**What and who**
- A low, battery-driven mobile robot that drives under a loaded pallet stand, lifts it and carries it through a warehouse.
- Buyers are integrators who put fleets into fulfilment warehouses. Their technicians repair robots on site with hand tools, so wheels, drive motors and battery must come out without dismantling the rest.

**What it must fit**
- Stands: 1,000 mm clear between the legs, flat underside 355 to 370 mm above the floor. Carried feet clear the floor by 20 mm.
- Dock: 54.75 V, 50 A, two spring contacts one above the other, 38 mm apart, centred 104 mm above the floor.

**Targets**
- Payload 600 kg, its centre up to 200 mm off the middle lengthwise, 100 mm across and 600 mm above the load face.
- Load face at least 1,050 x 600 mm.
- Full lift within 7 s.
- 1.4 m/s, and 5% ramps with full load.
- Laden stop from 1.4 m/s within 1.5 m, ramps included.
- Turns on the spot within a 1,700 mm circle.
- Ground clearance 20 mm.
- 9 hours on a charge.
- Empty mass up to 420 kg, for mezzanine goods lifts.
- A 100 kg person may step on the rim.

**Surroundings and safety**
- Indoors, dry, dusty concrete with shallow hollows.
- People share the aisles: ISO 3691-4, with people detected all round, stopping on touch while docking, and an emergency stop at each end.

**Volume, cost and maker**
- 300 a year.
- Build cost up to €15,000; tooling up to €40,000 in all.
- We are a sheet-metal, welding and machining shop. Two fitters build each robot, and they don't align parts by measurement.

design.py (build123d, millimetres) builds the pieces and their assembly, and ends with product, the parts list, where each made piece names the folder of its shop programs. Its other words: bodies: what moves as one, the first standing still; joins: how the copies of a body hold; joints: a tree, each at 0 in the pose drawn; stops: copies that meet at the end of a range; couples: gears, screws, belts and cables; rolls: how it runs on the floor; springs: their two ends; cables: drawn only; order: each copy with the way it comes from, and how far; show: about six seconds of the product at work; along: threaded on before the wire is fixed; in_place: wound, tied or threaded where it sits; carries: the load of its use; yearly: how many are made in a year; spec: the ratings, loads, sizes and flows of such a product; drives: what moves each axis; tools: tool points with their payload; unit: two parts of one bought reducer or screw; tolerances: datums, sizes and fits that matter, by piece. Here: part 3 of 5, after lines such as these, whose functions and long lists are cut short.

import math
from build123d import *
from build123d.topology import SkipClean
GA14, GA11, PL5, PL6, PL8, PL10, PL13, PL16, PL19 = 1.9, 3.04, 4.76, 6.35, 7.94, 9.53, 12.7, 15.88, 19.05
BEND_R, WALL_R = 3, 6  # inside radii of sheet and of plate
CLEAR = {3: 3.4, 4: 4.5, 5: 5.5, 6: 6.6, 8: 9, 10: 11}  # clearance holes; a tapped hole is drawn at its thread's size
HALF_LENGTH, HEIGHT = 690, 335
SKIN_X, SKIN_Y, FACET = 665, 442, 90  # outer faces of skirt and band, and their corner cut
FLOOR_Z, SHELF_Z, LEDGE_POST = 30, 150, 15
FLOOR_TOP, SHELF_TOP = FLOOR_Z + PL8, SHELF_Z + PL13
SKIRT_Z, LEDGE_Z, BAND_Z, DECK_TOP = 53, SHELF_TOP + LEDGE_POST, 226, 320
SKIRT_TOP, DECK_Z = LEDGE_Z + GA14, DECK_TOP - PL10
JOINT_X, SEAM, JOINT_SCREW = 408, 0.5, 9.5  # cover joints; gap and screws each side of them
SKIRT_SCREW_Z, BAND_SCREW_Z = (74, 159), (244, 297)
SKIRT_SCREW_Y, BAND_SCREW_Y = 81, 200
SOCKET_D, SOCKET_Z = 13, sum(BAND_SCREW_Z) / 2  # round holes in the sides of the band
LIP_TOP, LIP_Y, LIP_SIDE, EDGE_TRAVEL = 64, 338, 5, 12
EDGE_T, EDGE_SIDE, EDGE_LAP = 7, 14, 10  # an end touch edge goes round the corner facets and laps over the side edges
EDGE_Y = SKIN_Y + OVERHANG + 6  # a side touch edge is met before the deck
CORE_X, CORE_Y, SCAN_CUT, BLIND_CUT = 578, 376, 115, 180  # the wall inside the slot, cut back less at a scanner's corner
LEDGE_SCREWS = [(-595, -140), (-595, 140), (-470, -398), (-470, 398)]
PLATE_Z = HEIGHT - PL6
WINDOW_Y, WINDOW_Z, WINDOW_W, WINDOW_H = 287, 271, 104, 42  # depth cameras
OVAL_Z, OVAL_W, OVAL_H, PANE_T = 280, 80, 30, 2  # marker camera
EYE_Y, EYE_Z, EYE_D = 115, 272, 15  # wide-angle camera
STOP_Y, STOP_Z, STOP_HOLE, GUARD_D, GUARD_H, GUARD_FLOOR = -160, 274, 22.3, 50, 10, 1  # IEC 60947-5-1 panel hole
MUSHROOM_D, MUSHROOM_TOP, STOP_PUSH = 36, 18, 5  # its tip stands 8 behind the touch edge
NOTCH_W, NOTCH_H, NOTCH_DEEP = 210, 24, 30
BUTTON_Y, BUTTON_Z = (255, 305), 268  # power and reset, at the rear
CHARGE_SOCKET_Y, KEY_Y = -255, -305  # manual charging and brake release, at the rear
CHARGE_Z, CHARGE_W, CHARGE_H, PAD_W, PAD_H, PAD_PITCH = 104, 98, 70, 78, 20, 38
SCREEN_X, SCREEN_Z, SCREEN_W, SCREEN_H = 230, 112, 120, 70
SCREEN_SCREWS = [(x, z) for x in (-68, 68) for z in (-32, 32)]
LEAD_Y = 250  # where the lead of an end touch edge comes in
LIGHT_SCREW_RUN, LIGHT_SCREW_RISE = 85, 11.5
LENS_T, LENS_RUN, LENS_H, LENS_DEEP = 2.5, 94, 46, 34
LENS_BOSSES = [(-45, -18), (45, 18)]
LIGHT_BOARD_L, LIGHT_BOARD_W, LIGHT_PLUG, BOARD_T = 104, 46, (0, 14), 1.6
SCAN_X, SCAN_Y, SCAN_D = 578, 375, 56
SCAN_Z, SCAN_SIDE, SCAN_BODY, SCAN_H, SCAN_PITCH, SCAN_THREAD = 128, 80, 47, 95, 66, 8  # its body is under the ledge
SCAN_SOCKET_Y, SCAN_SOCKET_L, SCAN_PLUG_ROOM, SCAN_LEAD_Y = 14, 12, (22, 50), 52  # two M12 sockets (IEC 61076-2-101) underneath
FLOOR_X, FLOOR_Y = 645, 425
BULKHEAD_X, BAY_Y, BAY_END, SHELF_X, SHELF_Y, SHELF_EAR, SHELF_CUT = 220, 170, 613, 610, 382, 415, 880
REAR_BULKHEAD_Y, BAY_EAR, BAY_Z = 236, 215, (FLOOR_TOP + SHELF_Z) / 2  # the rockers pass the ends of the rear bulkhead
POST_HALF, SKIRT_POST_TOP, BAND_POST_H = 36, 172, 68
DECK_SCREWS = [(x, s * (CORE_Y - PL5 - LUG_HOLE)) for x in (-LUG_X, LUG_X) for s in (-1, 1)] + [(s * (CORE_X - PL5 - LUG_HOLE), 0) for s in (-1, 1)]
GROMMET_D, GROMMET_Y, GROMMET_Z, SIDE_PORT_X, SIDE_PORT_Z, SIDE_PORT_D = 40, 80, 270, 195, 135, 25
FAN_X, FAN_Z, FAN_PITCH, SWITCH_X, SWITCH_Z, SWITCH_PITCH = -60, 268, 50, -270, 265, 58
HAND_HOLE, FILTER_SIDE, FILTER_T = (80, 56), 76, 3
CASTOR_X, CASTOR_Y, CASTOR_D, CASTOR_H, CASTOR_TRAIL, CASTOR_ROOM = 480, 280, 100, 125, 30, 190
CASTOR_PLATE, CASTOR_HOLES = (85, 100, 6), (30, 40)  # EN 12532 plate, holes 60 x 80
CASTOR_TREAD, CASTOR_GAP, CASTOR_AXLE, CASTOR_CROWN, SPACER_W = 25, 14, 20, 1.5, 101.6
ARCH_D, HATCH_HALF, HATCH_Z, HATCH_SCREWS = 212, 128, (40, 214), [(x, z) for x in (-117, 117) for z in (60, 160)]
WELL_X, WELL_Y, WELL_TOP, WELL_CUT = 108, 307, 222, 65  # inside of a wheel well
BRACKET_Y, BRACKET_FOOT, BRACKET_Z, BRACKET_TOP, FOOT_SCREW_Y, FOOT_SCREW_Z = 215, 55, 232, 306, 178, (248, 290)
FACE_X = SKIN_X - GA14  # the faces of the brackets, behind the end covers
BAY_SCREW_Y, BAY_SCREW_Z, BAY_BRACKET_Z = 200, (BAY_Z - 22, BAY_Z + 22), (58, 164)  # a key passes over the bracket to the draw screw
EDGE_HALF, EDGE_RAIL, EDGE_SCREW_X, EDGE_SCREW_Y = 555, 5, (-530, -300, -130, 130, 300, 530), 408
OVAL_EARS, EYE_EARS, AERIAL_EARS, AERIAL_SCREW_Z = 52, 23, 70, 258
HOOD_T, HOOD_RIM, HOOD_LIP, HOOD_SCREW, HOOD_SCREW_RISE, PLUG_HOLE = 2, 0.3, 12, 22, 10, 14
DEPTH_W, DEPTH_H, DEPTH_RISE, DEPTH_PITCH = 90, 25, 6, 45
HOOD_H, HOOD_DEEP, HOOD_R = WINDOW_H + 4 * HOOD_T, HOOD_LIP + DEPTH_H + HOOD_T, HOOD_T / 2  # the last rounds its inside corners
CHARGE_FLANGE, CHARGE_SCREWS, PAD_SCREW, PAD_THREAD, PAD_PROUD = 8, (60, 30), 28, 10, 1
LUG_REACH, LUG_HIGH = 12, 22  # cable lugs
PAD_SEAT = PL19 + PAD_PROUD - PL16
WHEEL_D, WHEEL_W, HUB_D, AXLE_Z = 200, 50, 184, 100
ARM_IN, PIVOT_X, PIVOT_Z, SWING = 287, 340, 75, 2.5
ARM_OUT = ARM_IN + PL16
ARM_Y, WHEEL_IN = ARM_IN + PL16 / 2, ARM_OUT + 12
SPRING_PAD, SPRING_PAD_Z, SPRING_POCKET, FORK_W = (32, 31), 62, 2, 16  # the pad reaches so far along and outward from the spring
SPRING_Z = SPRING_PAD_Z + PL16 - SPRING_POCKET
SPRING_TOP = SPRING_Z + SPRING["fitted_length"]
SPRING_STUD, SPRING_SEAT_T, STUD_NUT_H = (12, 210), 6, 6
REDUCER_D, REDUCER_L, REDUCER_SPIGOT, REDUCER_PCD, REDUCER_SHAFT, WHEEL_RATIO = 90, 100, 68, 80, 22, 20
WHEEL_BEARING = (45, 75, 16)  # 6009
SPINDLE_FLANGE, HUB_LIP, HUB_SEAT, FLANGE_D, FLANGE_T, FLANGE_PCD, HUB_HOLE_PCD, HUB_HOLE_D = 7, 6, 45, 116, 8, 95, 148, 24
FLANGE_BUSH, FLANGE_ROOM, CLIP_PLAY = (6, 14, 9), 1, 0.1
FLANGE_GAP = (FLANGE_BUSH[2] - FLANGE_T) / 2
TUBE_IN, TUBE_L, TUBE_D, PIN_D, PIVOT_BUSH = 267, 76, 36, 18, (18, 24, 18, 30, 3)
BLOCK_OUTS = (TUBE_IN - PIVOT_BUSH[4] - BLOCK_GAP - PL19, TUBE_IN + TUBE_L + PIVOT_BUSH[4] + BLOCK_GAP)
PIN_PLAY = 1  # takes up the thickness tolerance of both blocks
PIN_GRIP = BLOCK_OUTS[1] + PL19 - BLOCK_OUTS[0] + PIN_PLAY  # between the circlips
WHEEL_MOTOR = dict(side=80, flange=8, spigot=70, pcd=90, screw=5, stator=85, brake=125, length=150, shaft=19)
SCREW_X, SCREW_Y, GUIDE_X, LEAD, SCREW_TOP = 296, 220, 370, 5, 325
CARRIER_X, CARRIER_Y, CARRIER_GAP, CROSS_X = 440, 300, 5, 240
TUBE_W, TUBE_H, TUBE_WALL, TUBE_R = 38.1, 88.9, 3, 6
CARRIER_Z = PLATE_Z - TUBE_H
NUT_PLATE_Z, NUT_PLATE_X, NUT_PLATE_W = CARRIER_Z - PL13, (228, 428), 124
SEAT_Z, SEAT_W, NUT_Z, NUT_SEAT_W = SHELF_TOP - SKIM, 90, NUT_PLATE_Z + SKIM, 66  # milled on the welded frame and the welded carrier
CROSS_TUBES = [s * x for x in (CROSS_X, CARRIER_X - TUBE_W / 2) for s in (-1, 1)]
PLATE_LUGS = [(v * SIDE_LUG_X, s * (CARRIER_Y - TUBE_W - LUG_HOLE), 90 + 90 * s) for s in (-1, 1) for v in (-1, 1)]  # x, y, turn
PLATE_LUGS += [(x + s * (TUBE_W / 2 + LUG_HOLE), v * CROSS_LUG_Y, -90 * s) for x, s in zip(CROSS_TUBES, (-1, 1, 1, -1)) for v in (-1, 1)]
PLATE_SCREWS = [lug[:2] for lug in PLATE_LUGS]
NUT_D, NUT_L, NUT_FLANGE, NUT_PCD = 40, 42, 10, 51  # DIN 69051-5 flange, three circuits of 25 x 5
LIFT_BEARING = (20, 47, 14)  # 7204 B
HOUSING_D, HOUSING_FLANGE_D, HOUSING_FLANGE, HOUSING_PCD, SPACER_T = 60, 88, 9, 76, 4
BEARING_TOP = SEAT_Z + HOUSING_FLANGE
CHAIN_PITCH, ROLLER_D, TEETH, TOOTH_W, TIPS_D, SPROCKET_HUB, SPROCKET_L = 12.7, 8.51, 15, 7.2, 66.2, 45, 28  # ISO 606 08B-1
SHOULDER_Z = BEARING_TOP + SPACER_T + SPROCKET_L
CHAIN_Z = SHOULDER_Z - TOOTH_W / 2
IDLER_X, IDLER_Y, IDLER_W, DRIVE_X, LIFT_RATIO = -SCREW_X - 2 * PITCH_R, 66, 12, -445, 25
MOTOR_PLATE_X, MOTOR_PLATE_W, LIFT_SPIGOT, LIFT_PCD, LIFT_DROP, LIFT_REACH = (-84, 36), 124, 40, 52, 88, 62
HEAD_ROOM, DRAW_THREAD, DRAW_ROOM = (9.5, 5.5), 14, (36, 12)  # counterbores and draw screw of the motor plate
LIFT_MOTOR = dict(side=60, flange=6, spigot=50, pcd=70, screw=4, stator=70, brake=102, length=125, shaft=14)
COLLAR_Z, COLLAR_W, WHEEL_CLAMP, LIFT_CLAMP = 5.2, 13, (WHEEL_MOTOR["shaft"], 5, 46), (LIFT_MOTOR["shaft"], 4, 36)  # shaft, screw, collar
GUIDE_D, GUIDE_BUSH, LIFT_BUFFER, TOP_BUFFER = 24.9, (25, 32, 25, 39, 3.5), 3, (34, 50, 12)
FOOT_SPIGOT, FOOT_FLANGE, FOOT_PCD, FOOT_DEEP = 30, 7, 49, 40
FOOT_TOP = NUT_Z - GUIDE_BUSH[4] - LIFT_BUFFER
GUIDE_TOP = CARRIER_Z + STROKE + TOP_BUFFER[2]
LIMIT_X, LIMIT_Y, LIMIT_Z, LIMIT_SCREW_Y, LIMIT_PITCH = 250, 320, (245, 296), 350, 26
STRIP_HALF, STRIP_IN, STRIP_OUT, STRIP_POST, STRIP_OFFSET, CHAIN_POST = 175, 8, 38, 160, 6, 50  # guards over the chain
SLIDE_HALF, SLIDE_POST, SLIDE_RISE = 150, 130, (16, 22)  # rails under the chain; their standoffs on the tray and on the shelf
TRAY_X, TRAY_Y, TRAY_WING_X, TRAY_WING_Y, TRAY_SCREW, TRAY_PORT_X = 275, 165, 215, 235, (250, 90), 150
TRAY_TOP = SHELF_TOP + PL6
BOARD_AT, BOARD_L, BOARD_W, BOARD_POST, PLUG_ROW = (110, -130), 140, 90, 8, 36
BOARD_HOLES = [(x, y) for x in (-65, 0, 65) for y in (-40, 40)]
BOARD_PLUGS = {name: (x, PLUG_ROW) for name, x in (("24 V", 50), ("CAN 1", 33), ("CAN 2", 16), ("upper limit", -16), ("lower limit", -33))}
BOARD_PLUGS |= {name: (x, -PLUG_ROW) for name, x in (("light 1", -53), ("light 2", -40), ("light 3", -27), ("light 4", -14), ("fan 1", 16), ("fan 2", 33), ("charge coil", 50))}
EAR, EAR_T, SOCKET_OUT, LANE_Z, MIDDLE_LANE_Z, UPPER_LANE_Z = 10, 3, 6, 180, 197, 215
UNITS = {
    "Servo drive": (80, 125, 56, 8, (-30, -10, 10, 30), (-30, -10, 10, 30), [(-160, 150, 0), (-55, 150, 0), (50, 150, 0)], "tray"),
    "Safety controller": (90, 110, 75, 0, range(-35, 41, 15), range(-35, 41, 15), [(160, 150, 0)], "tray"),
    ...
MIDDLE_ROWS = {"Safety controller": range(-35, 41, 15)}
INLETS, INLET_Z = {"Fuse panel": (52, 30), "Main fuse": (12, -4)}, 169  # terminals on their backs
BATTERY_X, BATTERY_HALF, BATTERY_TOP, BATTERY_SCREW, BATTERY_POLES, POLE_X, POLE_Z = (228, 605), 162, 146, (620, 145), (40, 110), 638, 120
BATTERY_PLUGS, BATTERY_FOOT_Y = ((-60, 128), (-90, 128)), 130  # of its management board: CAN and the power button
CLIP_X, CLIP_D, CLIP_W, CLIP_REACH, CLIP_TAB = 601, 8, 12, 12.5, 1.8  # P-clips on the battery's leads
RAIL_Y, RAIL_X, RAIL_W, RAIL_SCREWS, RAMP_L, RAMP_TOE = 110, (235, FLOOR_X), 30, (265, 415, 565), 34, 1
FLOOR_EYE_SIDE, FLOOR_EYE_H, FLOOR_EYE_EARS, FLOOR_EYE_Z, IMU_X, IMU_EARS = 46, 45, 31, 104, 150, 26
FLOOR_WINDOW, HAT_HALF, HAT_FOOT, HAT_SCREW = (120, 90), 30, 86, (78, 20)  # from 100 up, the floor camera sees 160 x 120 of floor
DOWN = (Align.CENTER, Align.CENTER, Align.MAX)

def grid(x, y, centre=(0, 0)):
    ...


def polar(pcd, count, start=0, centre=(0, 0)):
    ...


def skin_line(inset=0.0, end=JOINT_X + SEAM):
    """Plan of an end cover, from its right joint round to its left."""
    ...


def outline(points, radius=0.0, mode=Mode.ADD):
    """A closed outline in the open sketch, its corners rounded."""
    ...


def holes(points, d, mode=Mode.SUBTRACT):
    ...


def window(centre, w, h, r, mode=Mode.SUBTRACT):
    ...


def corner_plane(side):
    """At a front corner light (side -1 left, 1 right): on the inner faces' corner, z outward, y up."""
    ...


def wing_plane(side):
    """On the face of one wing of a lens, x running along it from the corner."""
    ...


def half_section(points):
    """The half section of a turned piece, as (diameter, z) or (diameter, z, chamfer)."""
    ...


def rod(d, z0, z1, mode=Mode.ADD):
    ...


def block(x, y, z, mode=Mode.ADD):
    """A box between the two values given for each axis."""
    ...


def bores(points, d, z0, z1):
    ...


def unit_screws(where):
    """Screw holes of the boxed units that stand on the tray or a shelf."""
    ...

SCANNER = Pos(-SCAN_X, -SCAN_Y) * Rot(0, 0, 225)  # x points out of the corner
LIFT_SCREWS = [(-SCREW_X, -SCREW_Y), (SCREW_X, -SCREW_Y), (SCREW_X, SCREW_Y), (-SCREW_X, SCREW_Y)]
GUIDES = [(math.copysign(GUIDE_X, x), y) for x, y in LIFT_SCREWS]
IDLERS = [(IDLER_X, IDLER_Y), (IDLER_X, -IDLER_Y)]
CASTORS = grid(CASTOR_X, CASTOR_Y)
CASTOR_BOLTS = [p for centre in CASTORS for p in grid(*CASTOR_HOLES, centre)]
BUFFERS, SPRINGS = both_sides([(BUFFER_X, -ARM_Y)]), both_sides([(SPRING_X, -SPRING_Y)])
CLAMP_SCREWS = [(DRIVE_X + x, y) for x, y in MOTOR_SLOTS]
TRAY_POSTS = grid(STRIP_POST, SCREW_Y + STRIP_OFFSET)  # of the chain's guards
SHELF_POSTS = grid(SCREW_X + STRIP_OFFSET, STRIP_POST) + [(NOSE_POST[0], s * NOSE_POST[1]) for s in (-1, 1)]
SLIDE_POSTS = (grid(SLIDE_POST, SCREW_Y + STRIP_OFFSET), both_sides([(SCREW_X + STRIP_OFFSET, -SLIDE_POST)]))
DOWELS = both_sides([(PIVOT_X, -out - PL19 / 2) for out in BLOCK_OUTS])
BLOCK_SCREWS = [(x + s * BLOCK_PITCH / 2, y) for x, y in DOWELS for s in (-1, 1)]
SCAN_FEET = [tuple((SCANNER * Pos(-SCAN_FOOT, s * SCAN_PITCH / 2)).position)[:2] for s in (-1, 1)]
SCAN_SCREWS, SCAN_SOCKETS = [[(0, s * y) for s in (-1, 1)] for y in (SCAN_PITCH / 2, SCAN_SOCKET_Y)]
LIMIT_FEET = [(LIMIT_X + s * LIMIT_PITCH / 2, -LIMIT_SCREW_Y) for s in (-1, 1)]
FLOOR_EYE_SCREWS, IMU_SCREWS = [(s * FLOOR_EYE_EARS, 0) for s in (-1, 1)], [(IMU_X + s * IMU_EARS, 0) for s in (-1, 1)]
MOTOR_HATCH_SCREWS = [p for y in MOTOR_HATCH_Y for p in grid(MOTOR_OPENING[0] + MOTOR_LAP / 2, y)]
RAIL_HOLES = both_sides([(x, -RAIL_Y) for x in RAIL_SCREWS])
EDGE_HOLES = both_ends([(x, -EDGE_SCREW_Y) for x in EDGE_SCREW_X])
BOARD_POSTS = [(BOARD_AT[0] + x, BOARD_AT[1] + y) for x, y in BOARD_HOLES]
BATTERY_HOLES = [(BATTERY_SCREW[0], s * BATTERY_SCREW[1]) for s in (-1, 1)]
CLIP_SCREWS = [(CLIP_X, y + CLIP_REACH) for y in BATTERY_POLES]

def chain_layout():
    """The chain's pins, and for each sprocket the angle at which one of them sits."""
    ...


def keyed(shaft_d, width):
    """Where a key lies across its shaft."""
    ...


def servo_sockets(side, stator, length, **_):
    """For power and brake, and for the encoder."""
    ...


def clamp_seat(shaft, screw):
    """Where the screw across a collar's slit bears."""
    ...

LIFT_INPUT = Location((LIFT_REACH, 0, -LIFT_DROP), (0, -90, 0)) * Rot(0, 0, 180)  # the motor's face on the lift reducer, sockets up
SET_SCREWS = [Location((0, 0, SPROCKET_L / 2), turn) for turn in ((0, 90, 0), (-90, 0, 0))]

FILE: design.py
def make_scanner():
    with BuildPart() as scanner:
        with BuildSketch():
            RectangleRounded(SCAN_SIDE, SCAN_SIDE, 10)
        extrude(amount=SCAN_BODY)
        revolve(half_section([(0, SCAN_BODY), (SCAN_D, SCAN_BODY), (SCAN_D, SCAN_BODY + 10), (SCAN_D - 2, SCAN_BODY + 10), (SCAN_D - 6, SCAN_H, 3), (0, SCAN_H)]))
        with Locations(*SCAN_SOCKETS):
            rod(12, -SCAN_SOCKET_L, 0)
        bores(SCAN_SCREWS, 5, 0, SCAN_THREAD)
    return scanner.part


def make_depth_camera():
    with BuildPart() as camera:
        with BuildSketch():
            RectangleRounded(DEPTH_W, DEPTH_H, 9)
        extrude(amount=DEPTH_H)
        bores([(x, 0) for x in (-30, -12, 20, 33)], 9, DEPTH_H - 1, DEPTH_H)  # lenses and projector
        bores([(s * DEPTH_PITCH / 2, 0) for s in (-1, 1)], 3, 0, 6)
        rod(10, -6, 0)
    return camera.part


def eared(w, h, deep, ears, screw=3):
    """A small case behind a panel at z = 0, with two ears along x and a socket on its back."""
    with BuildPart() as case:
        with BuildSketch():
            RectangleRounded(w, h, 3)
        extrude(amount=-deep)
        with BuildSketch():
            SlotCenterToCenter(2 * ears, 10)
            holes([(s * ears, 0) for s in (-1, 1)], CLEAR[screw])
        extrude(amount=-EAR_T)
        rod(10, -deep - SOCKET_OUT, -deep)
    return case.part


def make_marker_camera():
    with BuildPart() as camera:
        add(eared(88, 30, 34, OVAL_EARS))
        bores([(0, 0)], 14, -3, 0)
        bores(grid(24, 6), 5, -1, 0)  # its red lamps
    return camera.part


def make_loudspeaker():
    with BuildPart() as box:
        add(eared(88, 30, 34, OVAL_EARS))
        with BuildSketch():
            SlotOverall(OVAL_W - 10, OVAL_H - 8)
        extrude(amount=-4, mode=Mode.SUBTRACT)
    return box.part


def make_wide_camera():
    with BuildPart() as camera:
        add(eared(32, 32, 24, EYE_EARS))
        revolve(half_section([(0, 0), (EYE_D - 1, 0), (EYE_D - 1, PL5 + GA14), (EYE_D - 6, PL5 + GA14 + 1), (0, PL5 + GA14 + 1.4)]))
    return camera.part


def make_floor_camera():
    with BuildPart() as camera:
        add(eared(FLOOR_EYE_SIDE, FLOOR_EYE_SIDE, FLOOR_EYE_H, FLOOR_EYE_EARS, 4))
        rod(26, 0, 4)
        bores(polar(36, 8, 22.5), 5, -1, 0)  # its ring light
    return camera.part


def make_aerial():
    low = BAND_Z + 4 - AERIAL_SCREW_Z
    with BuildPart() as aerial:
        with BuildSketch(Plane.XY.offset(-16)):
            window((0, low + 7), NOTCH_W - 36, 14, 4, Mode.ADD)
        extrude(amount=20)
        block((-AERIAL_EARS - 8, AERIAL_EARS + 8), (low + 6, 5), (-EAR_T, 0))
        bores([(s * AERIAL_EARS, 0) for s in (-1, 1)], CLEAR[3], -EAR_T, 0)
        with Locations((0, low + 10)):
            rod(7, -22, -16)
    return aerial.part


def make_stop_guard():
    with BuildPart() as guard:
        revolve(half_section([(STOP_HOLE, 0), (GUARD_D, 0), (GUARD_D - 1, GUARD_H, 1.5), (MUSHROOM_D + 3, GUARD_H), (MUSHROOM_D + 2, GUARD_FLOOR), (STOP_HOLE, GUARD_FLOOR)]))
    return guard.part


def make_stop_body():
    with BuildPart() as body:
        revolve(half_section([(0, -44), (12, -44), (12, -38), (20, -38, 1), (20, -15), (22, -15), (22, 0), (29, 0), (29, 3, 1), (18.2, 3), (18.2, -4 - STOP_PUSH), (0, -4 - STOP_PUSH)]))
    return body.part


def make_stop_head():
    with BuildPart() as head:
        rod(MUSHROOM_D, 3 + STOP_PUSH, MUSHROOM_TOP)
        fillet(head.edges().group_by(Axis.Z)[-1], 5)
        rod(18, -4, 3 + STOP_PUSH)
    return head.part


def make_push_button():  # its moving cap is drawn with its body
    with BuildPart() as button:
        revolve(half_section([(0, -36), (12, -36), (12, -30), (22, -30), (22, 0), (25, 0), (25, 2.2, 1), (18, 2.2), (18, 1.5), (17, 1.5), (17, 2.5), (0, 2.5)]))
    return button.part


def make_key_switch():  # drawn without its key; its barrel is drawn with its body
    with BuildPart() as switch:
        revolve(half_section([(0, -36), (12, -36), (12, -30), (22, -30), (22, 0), (29, 0), (29, 8, 1.5), (19, 8), (19, 7), (0, 7)]))
        block((-1, 1), (-4, 4), (0, 8), Mode.SUBTRACT)
    return switch.part


def make_charge_socket():  # drawn with its cap on
    with BuildPart() as inlet:
        revolve(half_section([(0, -30), (16, -30), (16, -22), (22, -22), (22, 0), (30, 0), (30, 3), (27, 3), (27, 12, 1), (0, 12)]))
    return inlet.part


def make_isolator():  # its handle is drawn with its body
    neck, tip = SKIN_Y - CORE_Y - 22, SKIN_Y - CORE_Y - 4
    with BuildPart() as switch:
        with BuildSketch():
            RectangleRounded(SWITCH_PITCH + 12, 54, 8)
            holes([(s * SWITCH_PITCH / 2, 0) for s in (-1, 1)], CLEAR[4])
        extrude(amount=EAR_T)
        rod(44, -44, 0)
        rod(36, 0, neck)
        block((-5, 5), (-22, 22), (neck, tip))  # handle
        with Locations(Location((0, -13, (neck + tip) / 2), (0, 90, 0))):
            rod(7, -5, 5, Mode.SUBTRACT)  # for a padlock
    return switch.part


def make_p_clip():  # band and lining are drawn as one
    rise = INLET_Z - SHELF_TOP
    with BuildPart() as clip:
        with BuildSketch(Plane.YZ):
            holes([(-CLIP_REACH, rise)], 2 * rise, Mode.ADD)
            outline([(-CLIP_REACH, 0), (6, 0), (6, CLIP_TAB), (-CLIP_REACH, CLIP_TAB)])
            holes([(-CLIP_REACH, rise)], CLIP_D)
        extrude(amount=CLIP_W / 2, both=True)
        bores([(0, 0)], 5.3, 0, CLIP_TAB)
    return clip.part


def make_fan_filter():  # only the frame that carries its mesh is drawn
    with BuildPart() as frame:
        with BuildSketch():
            RectangleRounded(FILTER_SIDE, FILTER_SIDE, 5)
            with GridLocations(10, 10, 6, 6):
                Rectangle(8.8, 8.8, mode=Mode.SUBTRACT)
        extrude(amount=FILTER_T)
    return frame.part


def make_hole_plug():
    with BuildPart() as plug:
        revolve(half_section([(0, 1.2), (SOCKET_D + 2, 1.2, 0.6), (SOCKET_D + 2, 0), (SOCKET_D - 0.1, 0), (SOCKET_D - 0.1, -GA14), (SOCKET_D + 0.6, -GA14 - 0.4), (SOCKET_D - 1, -9), (SOCKET_D - 2.4, -9), (SOCKET_D - 2.4, 0), (0, 0)]))
        block((-0.8, 0.8), (-SOCKET_D, SOCKET_D), (-9, -0.5), Mode.SUBTRACT)
        block((-SOCKET_D, SOCKET_D), (-0.8, 0.8), (-9, -0.5), Mode.SUBTRACT)
    return plug.part


def make_screen_case():
    with BuildPart() as case:
        with BuildSketch():
            RectangleRounded(SCREEN_W + 28, SCREEN_H + 12, 4)
            holes(SCREEN_SCREWS, CLEAR[3])
        extrude(amount=EAR_T)
        block((-SCREEN_W / 2, SCREEN_W / 2), (-SCREEN_H / 2, SCREEN_H / 2), (-20, 0))
        block((2 - SCREEN_W / 2, SCREEN_W / 2 - 2), (2 - SCREEN_H / 2, SCREEN_H / 2 - 2), (1, EAR_T), Mode.SUBTRACT)
        rod(10, -20 - SOCKET_OUT, -20)
    return case.part


def make_screen_glass():
    with BuildPart() as glass:
        block((2 - SCREEN_W / 2, SCREEN_W / 2 - 2), (2 - SCREEN_H / 2, SCREEN_H / 2 - 2), (1, EAR_T - 0.3))
    return glass.part


def make_end_edge():  # from under the lip it stands ahead of all steel, in front and round both corners
    end, corner = EDGE_HALF - EDGE_LAP, SKIN_X + SKIN_Y - FACET + EDGE_SIDE * math.sqrt(2)  # x + y along its corner faces
    rim = [(-end, EDGE_Y), (EDGE_Y - corner, EDGE_Y), (-HALF_LENGTH, corner - HALF_LENGTH)]
    with BuildPart() as edge:
        with BuildSketch():
            outline(rim + [(x, -y) for x, y in rim[::-1]], 6)
        extrude(amount=-EDGE_T)
        fillet(edge.edges().filter_by(Plane.XY), 2)
        with BuildSketch():
            outline(skin_line(), BEND_R + GA14)
        extrude(amount=-EDGE_T, mode=Mode.SUBTRACT)
    return edge.part


def make_side_edge():
    with BuildPart() as edge:
        with BuildSketch(Plane.YZ):
            window(((-FLOOR_Y - EDGE_Y) / 2, (FLOOR_Z + SKIRT_Z) / 2), EDGE_Y - FLOOR_Y, SKIRT_Z - FLOOR_Z - 2, 5, Mode.ADD)
            outline([(-FLOOR_Y - 5, FLOOR_TOP), (10 - EDGE_SCREW_Y, FLOOR_TOP), (10 - EDGE_SCREW_Y, FLOOR_TOP + EDGE_RAIL), (-FLOOR_Y - 5, FLOOR_TOP + EDGE_RAIL)])  # its rail, tapped for screws from below
        extrude(amount=EDGE_HALF, both=True)
        for s in (-1, 1):  # the rail is cut away at the skirt posts
            block((s * (JOINT_X - POST_HALF - 8), s * (JOINT_X + POST_HALF + 8)), (-FLOOR_Y, -SHELF_Y), (FLOOR_Z, SKIRT_Z), Mode.SUBTRACT)
        bores([(x, -EDGE_SCREW_Y) for x in EDGE_SCREW_X], 5, FLOOR_TOP, FLOOR_TOP + EDGE_RAIL)
    return edge.part


def make_fan():  # its rotor is drawn with its frame
    with BuildPart() as fan:
        with BuildSketch():
            RectangleRounded(60, 60, 4)
            holes([(0, 0)], 57)
            holes(grid(FAN_PITCH / 2, FAN_PITCH / 2), CLEAR[4])
        extrude(amount=25)
        rod(31, 0, 23)
        with Locations((0, 0, 1.5)), PolarLocations(22, 3):
            Box(15, 3, 3)  # struts
        with Locations((0, 0, 13)), PolarLocations(20.5, 7):
            Box(13, 1.2, 18, rotation=(40, 0, 0))  # blades
    return fan.part


def make_limit_switch():
    with BuildPart() as switch:
        rod(12, 2 + CARRIER_Y - LIMIT_Y, 20)
        rod(8, 20, 24)
    return switch.part


def make_cable_lug():
    with BuildPart() as lug:
        with BuildSketch():
            with Locations((LUG_REACH / 2, 0)):
                SlotCenterToCenter(LUG_REACH, 12)
            holes([(0, 0)], 6.4)
        extrude(amount=2)
        with Locations((LUG_REACH, 0)):
            rod(10, 0, LUG_HIGH)
    return lug.part


def make_battery():
    (back, face), low = BATTERY_X, FLOOR_TOP + PL10
    with BuildPart() as battery:
        block(BATTERY_X, (-BATTERY_HALF, BATTERY_HALF), (low, BATTERY_TOP))
        fillet(battery.edges().filter_by(Axis.X), 4)
        for foot in ((s * BATTERY_FOOT_Y, s * (BATTERY_HALF - 5)) for s in (-1, 1)):  # outside the rails
            block((face - 4, face), foot, (FLOOR_TOP, low + 1))
            block((face - 4, BATTERY_SCREW[0] + 10), foot, (FLOOR_TOP, FLOOR_TOP + 4))
        bores(BATTERY_HOLES, CLEAR[6], FLOOR_TOP, FLOOR_TOP + 4)
        with BuildSketch(Plane.XY.offset(95)):  # handle
            window((face, -60), 84, 120, 14, Mode.ADD)
            window((face, -60), 64, 100, 6)
        extrude(amount=10)
        for y in BATTERY_POLES:
            block((face, POLE_X + 10), (y - 12, y + 12), (POLE_Z - 30, POLE_Z))
        with Locations(*[Location((face, *plug), (0, 90, 0)) for plug in BATTERY_PLUGS]):
            rod(12, 0, SOCKET_OUT)
    return battery.part


def front_sockets(name):
    """Along a boxed unit's front, and above the floor."""
    low, high = UNITS[name][4:6]
    return [(x, z) for row, z in ((low, LANE_Z), (high, UPPER_LANE_Z), (MIDDLE_ROWS.get(name, ()), MIDDLE_LANE_Z)) for x in row]


def boxed_unit(name):
    """A bought box on two ears, its sockets toward -y."""
    w, d, h, fins, *_, on = UNITS[name]
    base = TRAY_TOP if on == "tray" else SHELF_TOP
    with BuildPart() as box:
        with BuildSketch():
            RectangleRounded(w, d, 3)
        extrude(amount=h)
        with BuildSketch():
            RectangleRounded(w + 2 * EAR, d - 6, 3)
            holes([(s * (w + EAR) / 2, -s * (d / 2 - 10)) for s in (-1, 1)], CLEAR[4])
        extrude(amount=EAR_T)
        if fins:
            with Locations((0, 4, h)), GridLocations((w - 12) / fins, 0, fins, 1):
                Box((w - 12) / fins - 3, d - 24, 8, align=DOWN, mode=Mode.SUBTRACT)
        with Locations(*[(x, -d / 2, z - base) for x, z in front_sockets(name)], *[(x, d / 2, INLET_Z - base) for x in INLETS.get(name, ())]):
            Box(12, 2 * SOCKET_OUT, 11)
    return box.part


# ---------------------------------------------------------------- Where each copy stands

HERE, TURNED, OVER = Location(), Rot(0, 0, 180), Rot(180, 0, 0)


def twice(*places):
    """For the front or left, and turned half round for the rear or right."""
    return [t * p for t in (HERE, TURNED) for p in places]


def on(points, z, turn=HERE):
    return [Pos(x, y, z) * turn for x, y in points]


def within(places, *inner):
    return [p * q for p in places for q in inner]


def ahead(x, y, z):
    """At -x, its z axis pointing forward and its y axis up."""
    return Plane((-x, y, z), x_dir=(0, -1, 0), z_dir=(-1, 0, 0)).location


def beside(x, out, z):
    """At -out, its z axis pointing to the left and its y axis up."""
    return Plane((x, -out, z), x_dir=(1, 0, 0), z_dir=(0, -1, 0)).location


def abreast(x, out, z):
    """Left and right at the same x, each with its z axis pointing outward."""
    return [beside(x, out, z), TURNED * beside(-x, out, z)]


def axle(out):
    return twice(beside(0, out, AXLE_Z))


def ears(places, half, z, turn=HERE):
    return within(places, *on([(-half, 0), (half, 0)], z, turn))


PHASES = chain_layout()[1]
SCREWS = [Pos(x, y, SHOULDER_Z) * Rot(0, 0, a) for (x, y), a in zip(LIFT_SCREWS, PHASES)]
LIFT_UNIT = Pos(DRIVE_X, 0, SHELF_TOP)
LIFT_SHAFT = LIFT_UNIT * Rot(0, 0, PHASES[5])
DRIVE_SPROCKET = LIFT_SHAFT * Pos(0, 0, CHAIN_Z - SHELF_TOP) * OVER
LIGHTS = twice(corner_plane(-1).location, corner_plane(1).location)
WINGS = within(LIGHTS, *[wing_plane(s).location * Pos(s * LIGHT_SCREW_RUN, 0) for s in (-1, 1)])
STOPS = twice(ahead(FACE_X + GUARD_FLOOR, STOP_Y, STOP_Z))
BUTTONS = [TURNED * ahead(SKIN_X, y, BUTTON_Z) for y in BUTTON_Y]
HOODS = [ahead(FACE_X, s * WINDOW_Y, WINDOW_Z) for s in (-1, 1)]
CAMERA_BRACKETS = [hood * Pos(0, DEPTH_RISE) * turn for hood, turn in zip(HOODS, (HERE, TURNED))]
OVALS, AERIALS = twice(ahead(FACE_X - PL5, 0, OVAL_Z)), twice(ahead(FACE_X - PL5, 0, AERIAL_SCREW_Z))
EYE = ahead(FACE_X - PL5, EYE_Y, EYE_Z) * Rot(0, 0, 90)
CHARGER = ahead(FACE_X - PL5 - CHARGE_FLANGE, 0, CHARGE_Z)
PADS = within([CHARGER], *on([(0, s * PAD_PITCH / 2) for s in (1, -1)], PAD_SEAT, OVER))
SCREEN = beside(SCREEN_X, SKIN_Y, SCREEN_Z)
KEY_SWITCH, CHARGE_SOCKET = [TURNED * ahead(SKIN_X, y, BUTTON_Z) for y in (KEY_Y, CHARGE_SOCKET_Y)]
FANS, ISOLATOR = twice(beside(FAN_X, CORE_Y - PL5, FAN_Z) * OVER), TURNED * beside(SWITCH_X, CORE_Y, SWITCH_Z)
LIMITS = [beside(LIMIT_X, LIMIT_Y, z) for z in LIMIT_Z]
FLOOR_EYE, IMU = Pos(0, 0, FLOOR_EYE_Z) * OVER, Pos(IMU_X, 0, FLOOR_TOP) * OVER
PINS, TUBES = abreast(PIVOT_X, BLOCK_OUTS[0] - PIN_PLAY / 2, PIVOT_Z), abreast(PIVOT_X, TUBE_IN, PIVOT_Z)

INPUTS = within(axle(ARM_IN - REDUCER_L), TURNED)  # the clamp screws point down, at the motor hatch
FLANGE_BUSHES = within(axle(WHEEL_IN + HUB_SEAT), *on(polar(FLANGE_PCD, 6), 0))
BOARD = Pos(*BOARD_AT, TRAY_TOP + BOARD_POST)
SIDES = [s * JOINT_X + v * JOINT_SCREW for s in (-1, 1) for v in (-1, 1)]
BEARING_OUTS = [WHEEL_IN + HUB_LIP + k * WHEEL_BEARING[2] for k in range(3)]
WHEEL_BEARINGS = twice(*[beside(0, out, AXLE_Z) for out in BEARING_OUTS[:2]])
LIFT_BEARINGS = within(on(LIFT_SCREWS, BEARING_TOP), *[Pos(0, 0, -k * LIFT_BEARING[2]) for k in (1, 2)])
FOOT_WASHERS = within(on(GUIDES, SEAT_Z + FOOT_FLANGE), *on(polar(FOOT_PCD, 4, 45), 0))
CHAIN_POSTS = on(TRAY_POSTS, TRAY_TOP) + on(SHELF_POSTS, SHELF_TOP)
SIDE_SLIDE_Z, END_SLIDE_Z = TRAY_TOP + SLIDE_RISE[0], SHELF_TOP + SLIDE_RISE[1]

PLACES = {
    "Floor plate": [Pos(0, 0, FLOOR_Z)],
    "Bulkhead": [TURNED * Pos(BULKHEAD_X, 0) * Plane.YZ.location], "Rear bulkhead": [Pos(BULKHEAD_X, 0) * Plane.YZ.location],
    "Bay wall": twice(Pos(0, 0, BAY_Z), Pos(0, 0, BAY_Z) * OVER),
    "Front shelf": [Pos(0, 0, SHELF_Z)], "Rear shelf": [Pos(0, 0, SHELF_Z)],
    "Side wall": twice(beside(0, CORE_Y - PL5, 0)),
    "End wall": twice(HERE),
    "Wheel well": twice(beside(0, WELL_Y, 0)), "Well cheek": twice(beside(0, WELL_Y, 0)),
    "Skirt post": twice(Pos(-JOINT_X, 0), Pos(JOINT_X, 0)),
    "Band post": twice(Pos(JOINT_X, 0, SOCKET_Z), Pos(-JOINT_X, 0, SOCKET_Z) * Rot(0, 180, 0)),
    "Deck lug": [Pos(x, y, DECK_Z - PL10) * Rot(0, 0, (0 if y < 0 else 180) if y else math.copysign(90, x)) for x, y in DECK_SCREWS],
    "Castor spacer": on(CASTORS, CASTOR_H), "Castor plate": on(CASTORS, CASTOR_H), "Castor fork": on(CASTORS, CASTOR_H),
    "Castor wheel": within(on(CASTORS, CASTOR_D / 2), *[Location((CASTOR_TRAIL, s * CASTOR_GAP / 2, 0), (-90 * s, 0, 0)) for s in (-1, 1)]),
    "Castor bolt": on(CASTOR_BOLTS, CASTOR_H - CASTOR_PLATE[2], OVER),

    "Rocker arm": [beside(0, ARM_IN, 0), beside(0, -ARM_OUT, 0)],
    "Pivot tube": TUBES,
    "Spring pad": [Pos(*SPRINGS[0], SPRING_PAD_Z), Pos(*SPRINGS[1], SPRING_PAD_Z + PL16) * OVER],
    "Rocker spring": on(SPRINGS, SPRING_Z), "Spring seat": on(SPRINGS, SPRING_TOP), "Spring stud": on(SPRINGS, FLOOR_Z + SPRING_STUD[1]),
    "Stud nut": [Pos(x, y, z) for x, y in SPRINGS for z in (FLOOR_TOP, SPRING_TOP + SPRING_SEAT_T, SPRING_TOP + SPRING_SEAT_T + STUD_NUT_H)],
    "Pivot bush": within(TUBES, OVER, Pos(0, 0, TUBE_L)),
    "Pivot block": [abreast(PIVOT_X, out, FLOOR_TOP)[k] for k in (0, 1) for out in BLOCK_OUTS],
    "Pivot pin": PINS,
    "Pin circlip": within(PINS, Pos(0, 0, -0.05) * OVER, Pos(0, 0, PIN_GRIP + 0.05)),
    "Pivot dowel": on(DOWELS, FLOOR_Z), "Pivot screw": on(BLOCK_SCREWS, FLOOR_Z, OVER),
    "Wheel reducer": within(axle(ARM_IN), TURNED), "Wheel reducer output": axle(ARM_IN), "Wheel reducer input": INPUTS,
    "Wheel clamp screw": within(INPUTS, clamp_seat(*WHEEL_CLAMP[:2])),
    "Wheel key": within(axle(ARM_IN), Pos(keyed(REDUCER_SHAFT, 6), 0, 28)),
    "Wheel motor": axle(ARM_IN - REDUCER_L), "Wheel motor rotor": axle(ARM_IN - REDUCER_L),
    "Wheel motor screw": within(axle(ARM_IN - REDUCER_L), *on(polar(WHEEL_MOTOR["pcd"], 4, 45), -WHEEL_MOTOR["flange"], OVER)),
    "Spindle": axle(ARM_OUT),
    "Spindle screw": within(axle(ARM_OUT), *on(polar(REDUCER_PCD, 4, 45), SPINDLE_FLANGE)),
    "Wheel bearing inner": WHEEL_BEARINGS, "Wheel bearing outer": WHEEL_BEARINGS,
    "Spindle circlip": axle(BEARING_OUTS[2] + CLIP_PLAY + 0.05), "Hub circlip": axle(BEARING_OUTS[2] + CLIP_PLAY + 0.05),
    "Wheel hub": axle(WHEEL_IN), "Tyre": axle(WHEEL_IN),
    "Drive flange": axle(WHEEL_IN + HUB_SEAT + FLANGE_GAP), "Flange bush": FLANGE_BUSHES,
    "Wheel screw": within(FLANGE_BUSHES, Pos(0, 0, FLANGE_BUSH[2])),
    "Wheel hatch": twice(beside(0, CORE_Y, 0)), "Hatch screw": twice(*[beside(x, CORE_Y + GA14, z) for x, z in HATCH_SCREWS]),
    "Motor hatch": [Pos(0, 0, FLOOR_Z - PL5)], "Motor hatch screw": on(MOTOR_HATCH_SCREWS, FLOOR_Z - PL5, OVER),
    "Rocker buffer": [place for x, y in BUFFERS for place in (Pos(x, y, FLOOR_TOP), Pos(x, y, SHELF_Z) * OVER)],
    "Buffer screw": on(BUFFERS, FLOOR_Z, OVER), "Upper buffer screw": on(BUFFERS, SHELF_TOP),

    "Bearing housing": on(LIFT_SCREWS, SEAT_Z), "Bearing cap": on(LIFT_SCREWS, BEARING_TOP),
    "Housing screw": within(on(LIFT_SCREWS, BEARING_TOP + GA11), *on(polar(HOUSING_PCD, 4, 45), 0)),
    "Lift bearing inner": LIFT_BEARINGS, "Lift bearing outer": LIFT_BEARINGS,
    "Ball screw": SCREWS,
    "Screw key": within(SCREWS, Pos(keyed(20, 6), 0, -SPROCKET_L / 2)),
    "Screw sprocket": within(SCREWS, Pos(0, 0, -TOOTH_W / 2) * OVER),
    "Spacer ring": on(LIFT_SCREWS, BEARING_TOP),
    "Lock nut": on(LIFT_SCREWS, BEARING_TOP - 2 * LIFT_BEARING[2], OVER),
    "Ball nut": on(LIFT_SCREWS, NUT_Z),
    "Ball nut screw": within(on(LIFT_SCREWS, CARRIER_Z), *on(polar(NUT_PCD, 4, 45), 0)),
    "Guide foot": on(GUIDES, SEAT_Z), "Guide post": on(GUIDES, FOOT_TOP - FOOT_DEEP),
    "Post screw": on(GUIDES, SEAT_Z + 5, OVER),
    "Foot washer": FOOT_WASHERS, "Foot screw": within(FOOT_WASHERS, Pos(0, 0, 1)),
    "Lift buffer": on(GUIDES, FOOT_TOP), "Top buffer": on(GUIDES, GUIDE_TOP - TOP_BUFFER[2]),
    "Stop disc": on(GUIDES, GUIDE_TOP), "Stop screw": on(GUIDES, GUIDE_TOP + PL8),
    "Guide bush": on(GUIDES, NUT_Z, OVER),
    "Side tube": twice(Pos(0, TUBE_W / 2 - CARRIER_Y, CARRIER_Z + TUBE_H / 2)),
    "Cross tube": on([(x, 0) for x in CROSS_TUBES], CARRIER_Z + TUBE_H / 2, Rot(0, 0, 90)),
    "Tube cap": [t * ahead(CARRIER_X - GA14, s * (CARRIER_Y - TUBE_W / 2), CARRIER_Z + TUBE_H / 2) for side in (-1, 1) for t, s in ((HERE, side), (TURNED, -side))],
    "Plate lug": [Pos(x, y, PLATE_Z - PL10) * Rot(0, 0, turn) for x, y, turn in PLATE_LUGS],
    "Nut plate": [Pos(x, y, NUT_PLATE_Z) * (HERE if x > 0 else TURNED) for x, y in LIFT_SCREWS],
    "Lift plate": [Pos(0, 0, PLATE_Z)], "Plate screw": on(PLATE_SCREWS, HEIGHT),
    "Motor plate": [LIFT_UNIT], "Lift reducer": [LIFT_UNIT], "Lift reducer output": [LIFT_SHAFT], "Lift reducer input": [LIFT_UNIT * LIFT_INPUT],
    "Lift motor": [LIFT_UNIT * LIFT_INPUT], "Lift motor rotor": [LIFT_UNIT * LIFT_INPUT],
    "Lift clamp screw": [LIFT_UNIT * LIFT_INPUT * clamp_seat(*LIFT_CLAMP[:2])],
    "Lift motor screw": within([LIFT_UNIT * LIFT_INPUT], *on(polar(LIFT_MOTOR["pcd"], 4, 45), -LIFT_MOTOR["flange"], OVER)),
    "Lift reducer screw": within([LIFT_UNIT], *on(polar(LIFT_PCD, 4, 45), PL10 - HEAD_ROOM[1])),
    "Drive key": [LIFT_SHAFT * Pos(keyed(16, 5), 0, 26)],
    "Drive sprocket": [DRIVE_SPROCKET],
    "Set screw": [DRIVE_SPROCKET * hole * Pos(0, 0, tip + 12) for hole, tip in zip(SET_SCREWS, (keyed(16, 5) + 5, 8))],
    "Washer": on(CLAMP_SCREWS, SHELF_TOP + PL10) + on(IDLERS, CHAIN_Z + IDLER_W / 2),
    "Motor plate screw": on(CLAMP_SCREWS, SHELF_TOP + PL10 + 2),
    "Draw screw": [ahead(CORE_X, 0, SHELF_TOP + PL10 / 2)],
    "Idler stud": on(IDLERS, SHELF_TOP), "Idler bearing": on(IDLERS, CHAIN_Z - IDLER_W / 2),
    "Idler sprocket": [Pos(x, y, CHAIN_Z) * Rot(0, 0, a) for (x, y), a in zip(IDLERS, PHASES[4::2])],
    "Idler screw": on(IDLERS, CHAIN_Z + IDLER_W / 2 + 2),
    "Chain": [Pos(0, 0, CHAIN_Z)],
    "Side rail standoff": on(SLIDE_POSTS[0], TRAY_TOP), "End rail standoff": on(SLIDE_POSTS[1], SHELF_TOP),
    "Chain rail": twice(Pos(0, -SCREW_Y - STRIP_OFFSET, SIDE_SLIDE_Z)) + [Pos(SCREW_X + STRIP_OFFSET, 0, END_SLIDE_Z) * Rot(0, 0, 90)],
    "Chain rail screw": on(SLIDE_POSTS[0], SIDE_SLIDE_Z + PL5) + on(SLIDE_POSTS[1], END_SLIDE_Z + PL5),
    "Guard standoff": CHAIN_POSTS, "Guard screw": within(CHAIN_POSTS, Pos(0, 0, CHAIN_POST + GA11)), "Sprocket guard": [Pos(0, 0, SHELF_TOP + CHAIN_POST)],
    "Chain guard": twice(Pos(0, -SCREW_Y - STRIP_OFFSET, TRAY_TOP + CHAIN_POST)) + [Pos(SCREW_X + STRIP_OFFSET, 0, SHELF_TOP + CHAIN_POST) * Rot(0, 0, 90)],
    "Limit bracket": [Pos(LIMIT_X, 0)], "Limit switch": LIMITS,
    "Limit nut": within(LIMITS, OVER, Pos(0, 0, GA11)),
    "Limit bracket screw": on(LIMIT_FEET, SHELF_TOP + GA11),

    "Tray": [Pos(0, 0, SHELF_TOP)], "Tray screw": on(grid(*TRAY_SCREW), TRAY_TOP),
    **{name: [Pos(x, y, TRAY_TOP if where == "tray" else SHELF_TOP) * Rot(0, 0, turn) for x, y, turn in places] for name, (*_, places, where) in UNITS.items()},
    "Unit screw": on(unit_screws("tray"), TRAY_TOP + EAR_T) + on(unit_screws("front") + unit_screws("rear"), SHELF_TOP + EAR_T),
    "Board standoff": on(BOARD_POSTS, TRAY_TOP), "Control board": [BOARD],
    "Board screw": within([BOARD], *on(BOARD_HOLES, BOARD_T)),
    "Floor camera bracket": [HERE], "Floor camera": [FLOOR_EYE], "Inertial unit": [IMU],
    "Floor unit screw": on(IMU_SCREWS, FLOOR_TOP + EAR_T) + on(FLOOR_EYE_SCREWS, FLOOR_EYE_Z + EAR_T) + on(grid(*HAT_SCREW), FLOOR_Z + GA11),
    "Fan": FANS, "Fan screw": within(FANS, *on(grid(FAN_PITCH / 2, FAN_PITCH / 2), 25)), "Fan filter": twice(beside(FAN_X, CORE_Y, FAN_Z)),
    "Isolator": [ISOLATOR], "Switch screw": ears([ISOLATOR], SWITCH_PITCH / 2, EAR_T),
    "Lead clip": on(CLIP_SCREWS, SHELF_TOP), "Lead clip screw": on(CLIP_SCREWS, SHELF_TOP + CLIP_TAB),
    "Grommet": twice(*[ahead(CORE_X - PL5, s * GROMMET_Y, GROMMET_Z) for s in (-1, 1)]),
    "Side grommet": twice(*[beside(s * SIDE_PORT_X, CORE_Y - PL5, SIDE_PORT_Z) for s in (-1, 1)]),
    "Battery rail": on([(0, s * RAIL_Y) for s in (-1, 1)], FLOOR_TOP), "Rail screw": on(RAIL_HOLES, FLOOR_Z, OVER),
    "Battery": [HERE], "Battery screw": on(BATTERY_HOLES, FLOOR_TOP + 4),
    "Bay bracket": twice(HERE),
    "Bay screw": twice(*[ahead(BAY_END + PL5, s * BAY_SCREW_Y, z) for s in (-1, 1) for z in BAY_SCREW_Z]),
    "Charging block": [CHARGER], "Charging pad": PADS, "Cable lug": PADS, "Lug screw": within(PADS, Pos(0, 0, 2)),
    "Charging screw": within([CHARGER], *on(grid(PAD_SCREW, PAD_PITCH / 2) + grid(*CHARGE_SCREWS), 0, OVER)),
    "Scanner bracket": twice(SCANNER), "Scanner": twice(SCANNER * Pos(0, 0, SCAN_Z)),
    "Scanner screw": within(twice(SCANNER), *on(SCAN_SCREWS, SCAN_Z - GA11, OVER)),
    "Scanner bracket screw": twice(*on(SCAN_FEET, SHELF_TOP + GA11)),
    "Side touch edge": twice(HERE), "Edge screw": on(EDGE_HOLES, FLOOR_Z, OVER),
    "Sensor bracket": twice(HERE),
    "Sensor bracket screw": twice(*[ahead(CORE_X - PL5, s * FOOT_SCREW_Y, z) * OVER for s in (-1, 1) for z in FOOT_SCREW_Z]),
    "Camera hood": HOODS, "Depth camera": within(HOODS, Pos(0, DEPTH_RISE, -HOOD_LIP - DEPTH_H)),
    "Camera bracket": CAMERA_BRACKETS, "Depth camera screw": ears(CAMERA_BRACKETS, DEPTH_PITCH / 2, -HOOD_DEEP - GA11, OVER),
    "Camera bracket screw": within(CAMERA_BRACKETS, *[Location((BRACKET_Y - WINDOW_Y - PL5, s * HOOD_SCREW_RISE, -HOOD_SCREW), (0, -90, 0)) for s in (-1, 1)]),
    "Marker camera": OVALS[:1], "Loudspeaker": OVALS[1:], "Marker window": [ahead(FACE_X, 0, OVAL_Z)], "Wide camera": [EYE], "Aerial": AERIALS,
    "Sensor screw": ears([EYE], EYE_EARS, -EAR_T, OVER) + [p for k in (0, 1) for p in ears(OVALS[k:k + 1], OVAL_EARS, -EAR_T, OVER) + ears(AERIALS[k:k + 1], AERIAL_EARS, -EAR_T, OVER)],

    "Ledge standoff": twice(*on(LEDGE_SCREWS, SHELF_TOP)), "Ledge": twice(Pos(0, 0, LEDGE_Z)), "Ledge screw": twice(*on(LEDGE_SCREWS, SKIRT_TOP)),
    "Front skirt": [HERE], "Rear skirt": [TURNED], "Left skirt": [HERE], "Right skirt": [TURNED],
    "Bumper lip": twice(Pos(0, 0, LIP_TOP - PL5)), "End touch edge": twice(Pos(0, 0, LIP_TOP - PL5)),
    "Screen": [SCREEN], "Screen glass": [SCREEN], "Screen screw": within([SCREEN], *on(SCREEN_SCREWS, EAR_T)), "Screen nut": within([SCREEN], *on(SCREEN_SCREWS, -GA14, OVER)),
    "Front band": [HERE], "Rear band": [TURNED], "Soffit": twice(Pos(0, 0, BAND_Z)), "Side band": [HERE], "Right band": [TURNED],
    "Hole plug": twice(beside(0, SKIN_Y, SOCKET_Z)),
    "Cover screw": twice(*[beside(x, SKIN_Y, z) for x in SIDES for z in SKIRT_SCREW_Z + BAND_SCREW_Z],
                         *[ahead(SKIN_X, s * y, z) for y, levels in ((SKIRT_SCREW_Y, SKIRT_SCREW_Z), (BAND_SCREW_Y, BAND_SCREW_Z)) for s in (-1, 1) for z in levels]),
    "Lens": LIGHTS, "Light board": within(LIGHTS, Pos(0, 0, -LENS_DEEP - BOARD_T)),
    "Light board screw": within(LIGHTS, *on(LENS_BOSSES, -LENS_DEEP - BOARD_T, OVER)),
    "Nut strip": within(WINGS, Pos(0, 0, -LENS_T - GA11)),
    "Light screw": within(WINGS, *on([(0, v * LIGHT_SCREW_RISE) for v in (-1, 1)], GA14)),
    "Stop button guard": within(STOPS, Pos(0, 0, -GUARD_FLOOR)), "Stop button body": STOPS, "Stop button head": STOPS,
    "Stop button nut": within(STOPS, Pos(0, 0, -GUARD_FLOOR - PL5) * OVER),
    "Push button": BUTTONS, "Push button nut": within(BUTTONS, Pos(0, 0, -GA14) * OVER),
    "Brake release": [KEY_SWITCH], "Brake release nut": [KEY_SWITCH * Pos(0, 0, -GA14) * OVER],
    "Charge socket": [CHARGE_SOCKET], "Charge socket nut": [CHARGE_SOCKET * Pos(0, 0, -GA14) * OVER],
    "Deck": [Pos(0, 0, DECK_Z)], "Deck screw": on(DECK_SCREWS, DECK_TOP),
}


def copies(name, shape):
    return [place * shape for place in PLACES[name]]


def spot(place):
    return [round(v, 3) for v in place.position]


def heading(place):
    return [round(v, 6) for v in Plane(place).z_dir]


# ---------------------------------------------------------------- Harness

def socket(unit, k, copy=0):
    """The k-th socket of a boxed unit, its z axis pointing out; from -1 down they are the terminals on its back."""
    place, out = PLACES[unit][copy], UNITS[unit][1] / 2 + SOCKET_OUT
    x, z = (INLETS[unit][k], INLET_Z) if k < 0 else front_sockets(unit)[k]
    return place * Location((x, out if k < 0 else -out, z - place.position.Z), (-90 if k < 0 else 90, 0, 0))


def back_of(piece, deep, copy=0, x=0, y=0):
    return PLACES[piece][copy] * Pos(x, y, -deep) * OVER


def side_of(piece, x, z, copy=0):
    return PLACES[piece][copy] * Location((x, 0, z), (0, math.copysign(90, x), 0))


def board_plug(name):
    return BOARD * Pos(*BOARD_PLUGS[name], BOARD_T)


def lead(d, colour, start, moves, end, body="frame", loop=0):
    """A cable from socket to socket. Moves: "f30" goes on as it leaves the socket, "x-520" along x to that place, "x" to the end's x, "y90,z200" aslant.
    If it starts on a moving body, its first bend hangs free, with the radius of the loop."""
    corners = [start.position]
    for move in moves.split():
        to = {word[0]: float(word[1:]) if word[1:] else getattr(end.position, word[0].upper()) for word in move.split(",")}
        corners.append(corners[-1] + Plane(start).z_dir * to["f"] if "f" in to else Vector(*[to.get(axis, v) for axis, v in zip("xyz", corners[-1])]))
    corners[-1] = end.position
    ways = [(b - a).normalized() for a, b in zip(corners, corners[1:])]
    points = [(corners[0], ways[0])]
    for k, (corner, a, b) in enumerate(zip(corners[1:], ways, ways[1:])):
        run = (loop if loop and not k else 3.2 * d) * math.tan(math.radians(a.get_angle(b)) / 2)
        points += [(p, way) for p, way in ((corner - a * run, a), (corner + b * run, b)) if (p - points[-1][0]).length > 1]
    points.append((corners[-1], ways[-1]))
    return {"d": d, "finish": f"{colour} rubber", "through": [["frame" if k else body, [round(v, 2) for v in p], [round(v, 4) for v in way]] for k, (p, way) in enumerate(points)]}


def scanner_lead(colour, copy, side, moves, end):
    """Down out of its plug, up beside the scanner and in through the core wall."""
    place = PLACES["Scanner"][copy]
    beside_it, inside = [(place * Pos(x, side * SCAN_LEAD_Y)).position for x in (0, -96)]
    start = place * Pos(0, side * SCAN_SOCKET_Y, -SCAN_SOCKET_L) * OVER
    return lead(5, colour, start, f"f61 x{beside_it.X},y{beside_it.Y} z170 x{inside.X},y{inside.Y} {moves}", end)


LIFT_DRIVE, LEFT_DRIVE, RIGHT_DRIVE = range(3)
BUS_OUT, ENCODER, BUS_IN, MOTOR = range(4)  # the lower row of sockets, alike on all three drives
MOTOR_SOCKETS = [within([place], *servo_sockets(**motor)) for place, motor in zip(PLACES["Lift motor"] + PLACES["Wheel motor"], (LIFT_MOTOR, WHEEL_MOTOR, WHEEL_MOTOR))]
END_LEADS, SIDE_LEADS = twice(ahead(SKIN_X, LEAD_Y, SKIRT_Z + 2) * OVER), twice(beside(SIDE_PORT_X, FLOOR_Y, SKIRT_Z - 6) * OVER)
BATTERY_SOCKETS = [Location((BATTERY_X[1] + SOCKET_OUT, *plug), (0, 90, 0)) for plug in BATTERY_PLUGS]
LEADS = [
    # 48 V
    lead(8, "red", Pos(POLE_X, BATTERY_POLES[0], POLE_Z), "z x", socket("Main fuse", -1)),
    lead(8, "black", Pos(POLE_X, BATTERY_POLES[1], POLE_Z), "z x", socket("Fuse panel", -1)),
    lead(8, "red", socket("Main fuse", 0), "x415 y100,z205 y z x", side_of("Isolator", -22, -33)),
    lead(8, "red", side_of("Isolator", -22, -15), "x415 z y x", socket("Fuse panel", 0)),
    lead(10, "orange", socket("Fuse panel", 1), "x400 y x", socket("Drive contactor", 0)),
    lead(10, "orange", socket("Drive contactor", 1), "x340 z250 x210 z170 y225 z275 y15 x z y", socket("Servo drive", BUS_IN, RIGHT_DRIVE)),
    lead(10, "orange", socket("Servo drive", BUS_OUT, RIGHT_DRIVE), "y15 z250 x-115 z x y", socket("Servo drive", BUS_IN, LEFT_DRIVE)),
    lead(8, "orange", socket("Servo drive", BUS_OUT, LEFT_DRIVE), "y50 x y", socket("Servo drive", BUS_IN, LIFT_DRIVE)),
    lead(6, "orange", socket("Fuse panel", 4), "x385 y x", socket("Converter 12 V", 0)),
    lead(6, "orange", socket("Fuse panel", 3), "x375 y x", socket("Converter 24 V", 0)),
    lead(8, "red", socket("Main fuse", 1), "x425 z232 x190 x130,z236 x-210 y z180 x-275 z232 x-410 z x", socket("Charge contactor", 3)),
    lead(8, "black", socket("Fuse panel", 2), "x315 y-35 x-325 y25 z120 x-385 z y x", socket("Charge contactor", 4)),
    lead(8, "red", PADS[0] * Pos(LUG_REACH, 0, LUG_HIGH), "x-585 z45 y x-420 z x", socket("Charge contactor", 1)),
    lead(8, "black", PADS[1] * Pos(LUG_REACH, 0, LUG_HIGH), "x-585 y x-420 z x", socket("Charge contactor", 2)),
    lead(4, "red", back_of("Charge socket", 30, 0, 4, -3), "x608 y225,z266 y82 x564 y,z235 z x", socket("Main fuse", -2)),
    lead(4, "black", back_of("Charge socket", 30, 0, -4, -3), "x613 y225,z261 y85 x554 y,z235 z x", socket("Fuse panel", -2)),
    lead(6, "orange", socket("Servo drive", BUS_OUT, LIFT_DRIVE), "y55 x-210,y10,z219 y-170 x-222,y-215,z y x", socket("Brake chopper", 0)),
    # Motors with their brakes, and encoders
    lead(8, "orange", MOTOR_SOCKETS[0][0], "z x-210 x,y40,z200 y70,z y", socket("Servo drive", MOTOR, LIFT_DRIVE)),
    lead(5, "green", MOTOR_SOCKETS[0][1], "z145 y70 z105 x y30 z y", socket("Servo drive", ENCODER, LIFT_DRIVE)),
    lead(10, "orange", MOTOR_SOCKETS[1][0], "f65 y-20 z x y", socket("Servo drive", MOTOR, LEFT_DRIVE), "left rocker", 55),
    lead(5, "green", MOTOR_SOCKETS[1][1], "f50 y25 z x y", socket("Servo drive", ENCODER, LEFT_DRIVE), "left rocker", 45),
    lead(10, "orange", MOTOR_SOCKETS[2][0], "f65 y28 x185 z x y", socket("Servo drive", MOTOR, RIGHT_DRIVE), "right rocker", 55),
    lead(5, "green", MOTOR_SOCKETS[2][1], "f50 y-20 z x y", socket("Servo drive", ENCODER, RIGHT_DRIVE), "right rocker", 45),
    # 24 V and 12 V
    lead(5, "grey", socket("Converter 24 V", 1), "x365 y50 z220 x240 z x y", socket("Safety controller", 5)),
    lead(5, "grey", socket("Converter 24 V", 4), "x385 z220 y x z", board_plug("24 V")),
    lead(4, "grey", socket("Converter 24 V", 3), "x335 y-260 x-215 y-150 z225 x-455 y z x", socket("Network switch", 4)),
    lead(4, "grey", socket("Converter 24 V", 2), "x355 y-105 x270 z205 x165 y30 x y61,z y", socket("Servo drive", 4, LIFT_DRIVE)),
    lead(5, "grey", socket("Converter 12 V", 2), "x395 z220 y-10 x y-50 z y", socket("Navigation computer", 0)),
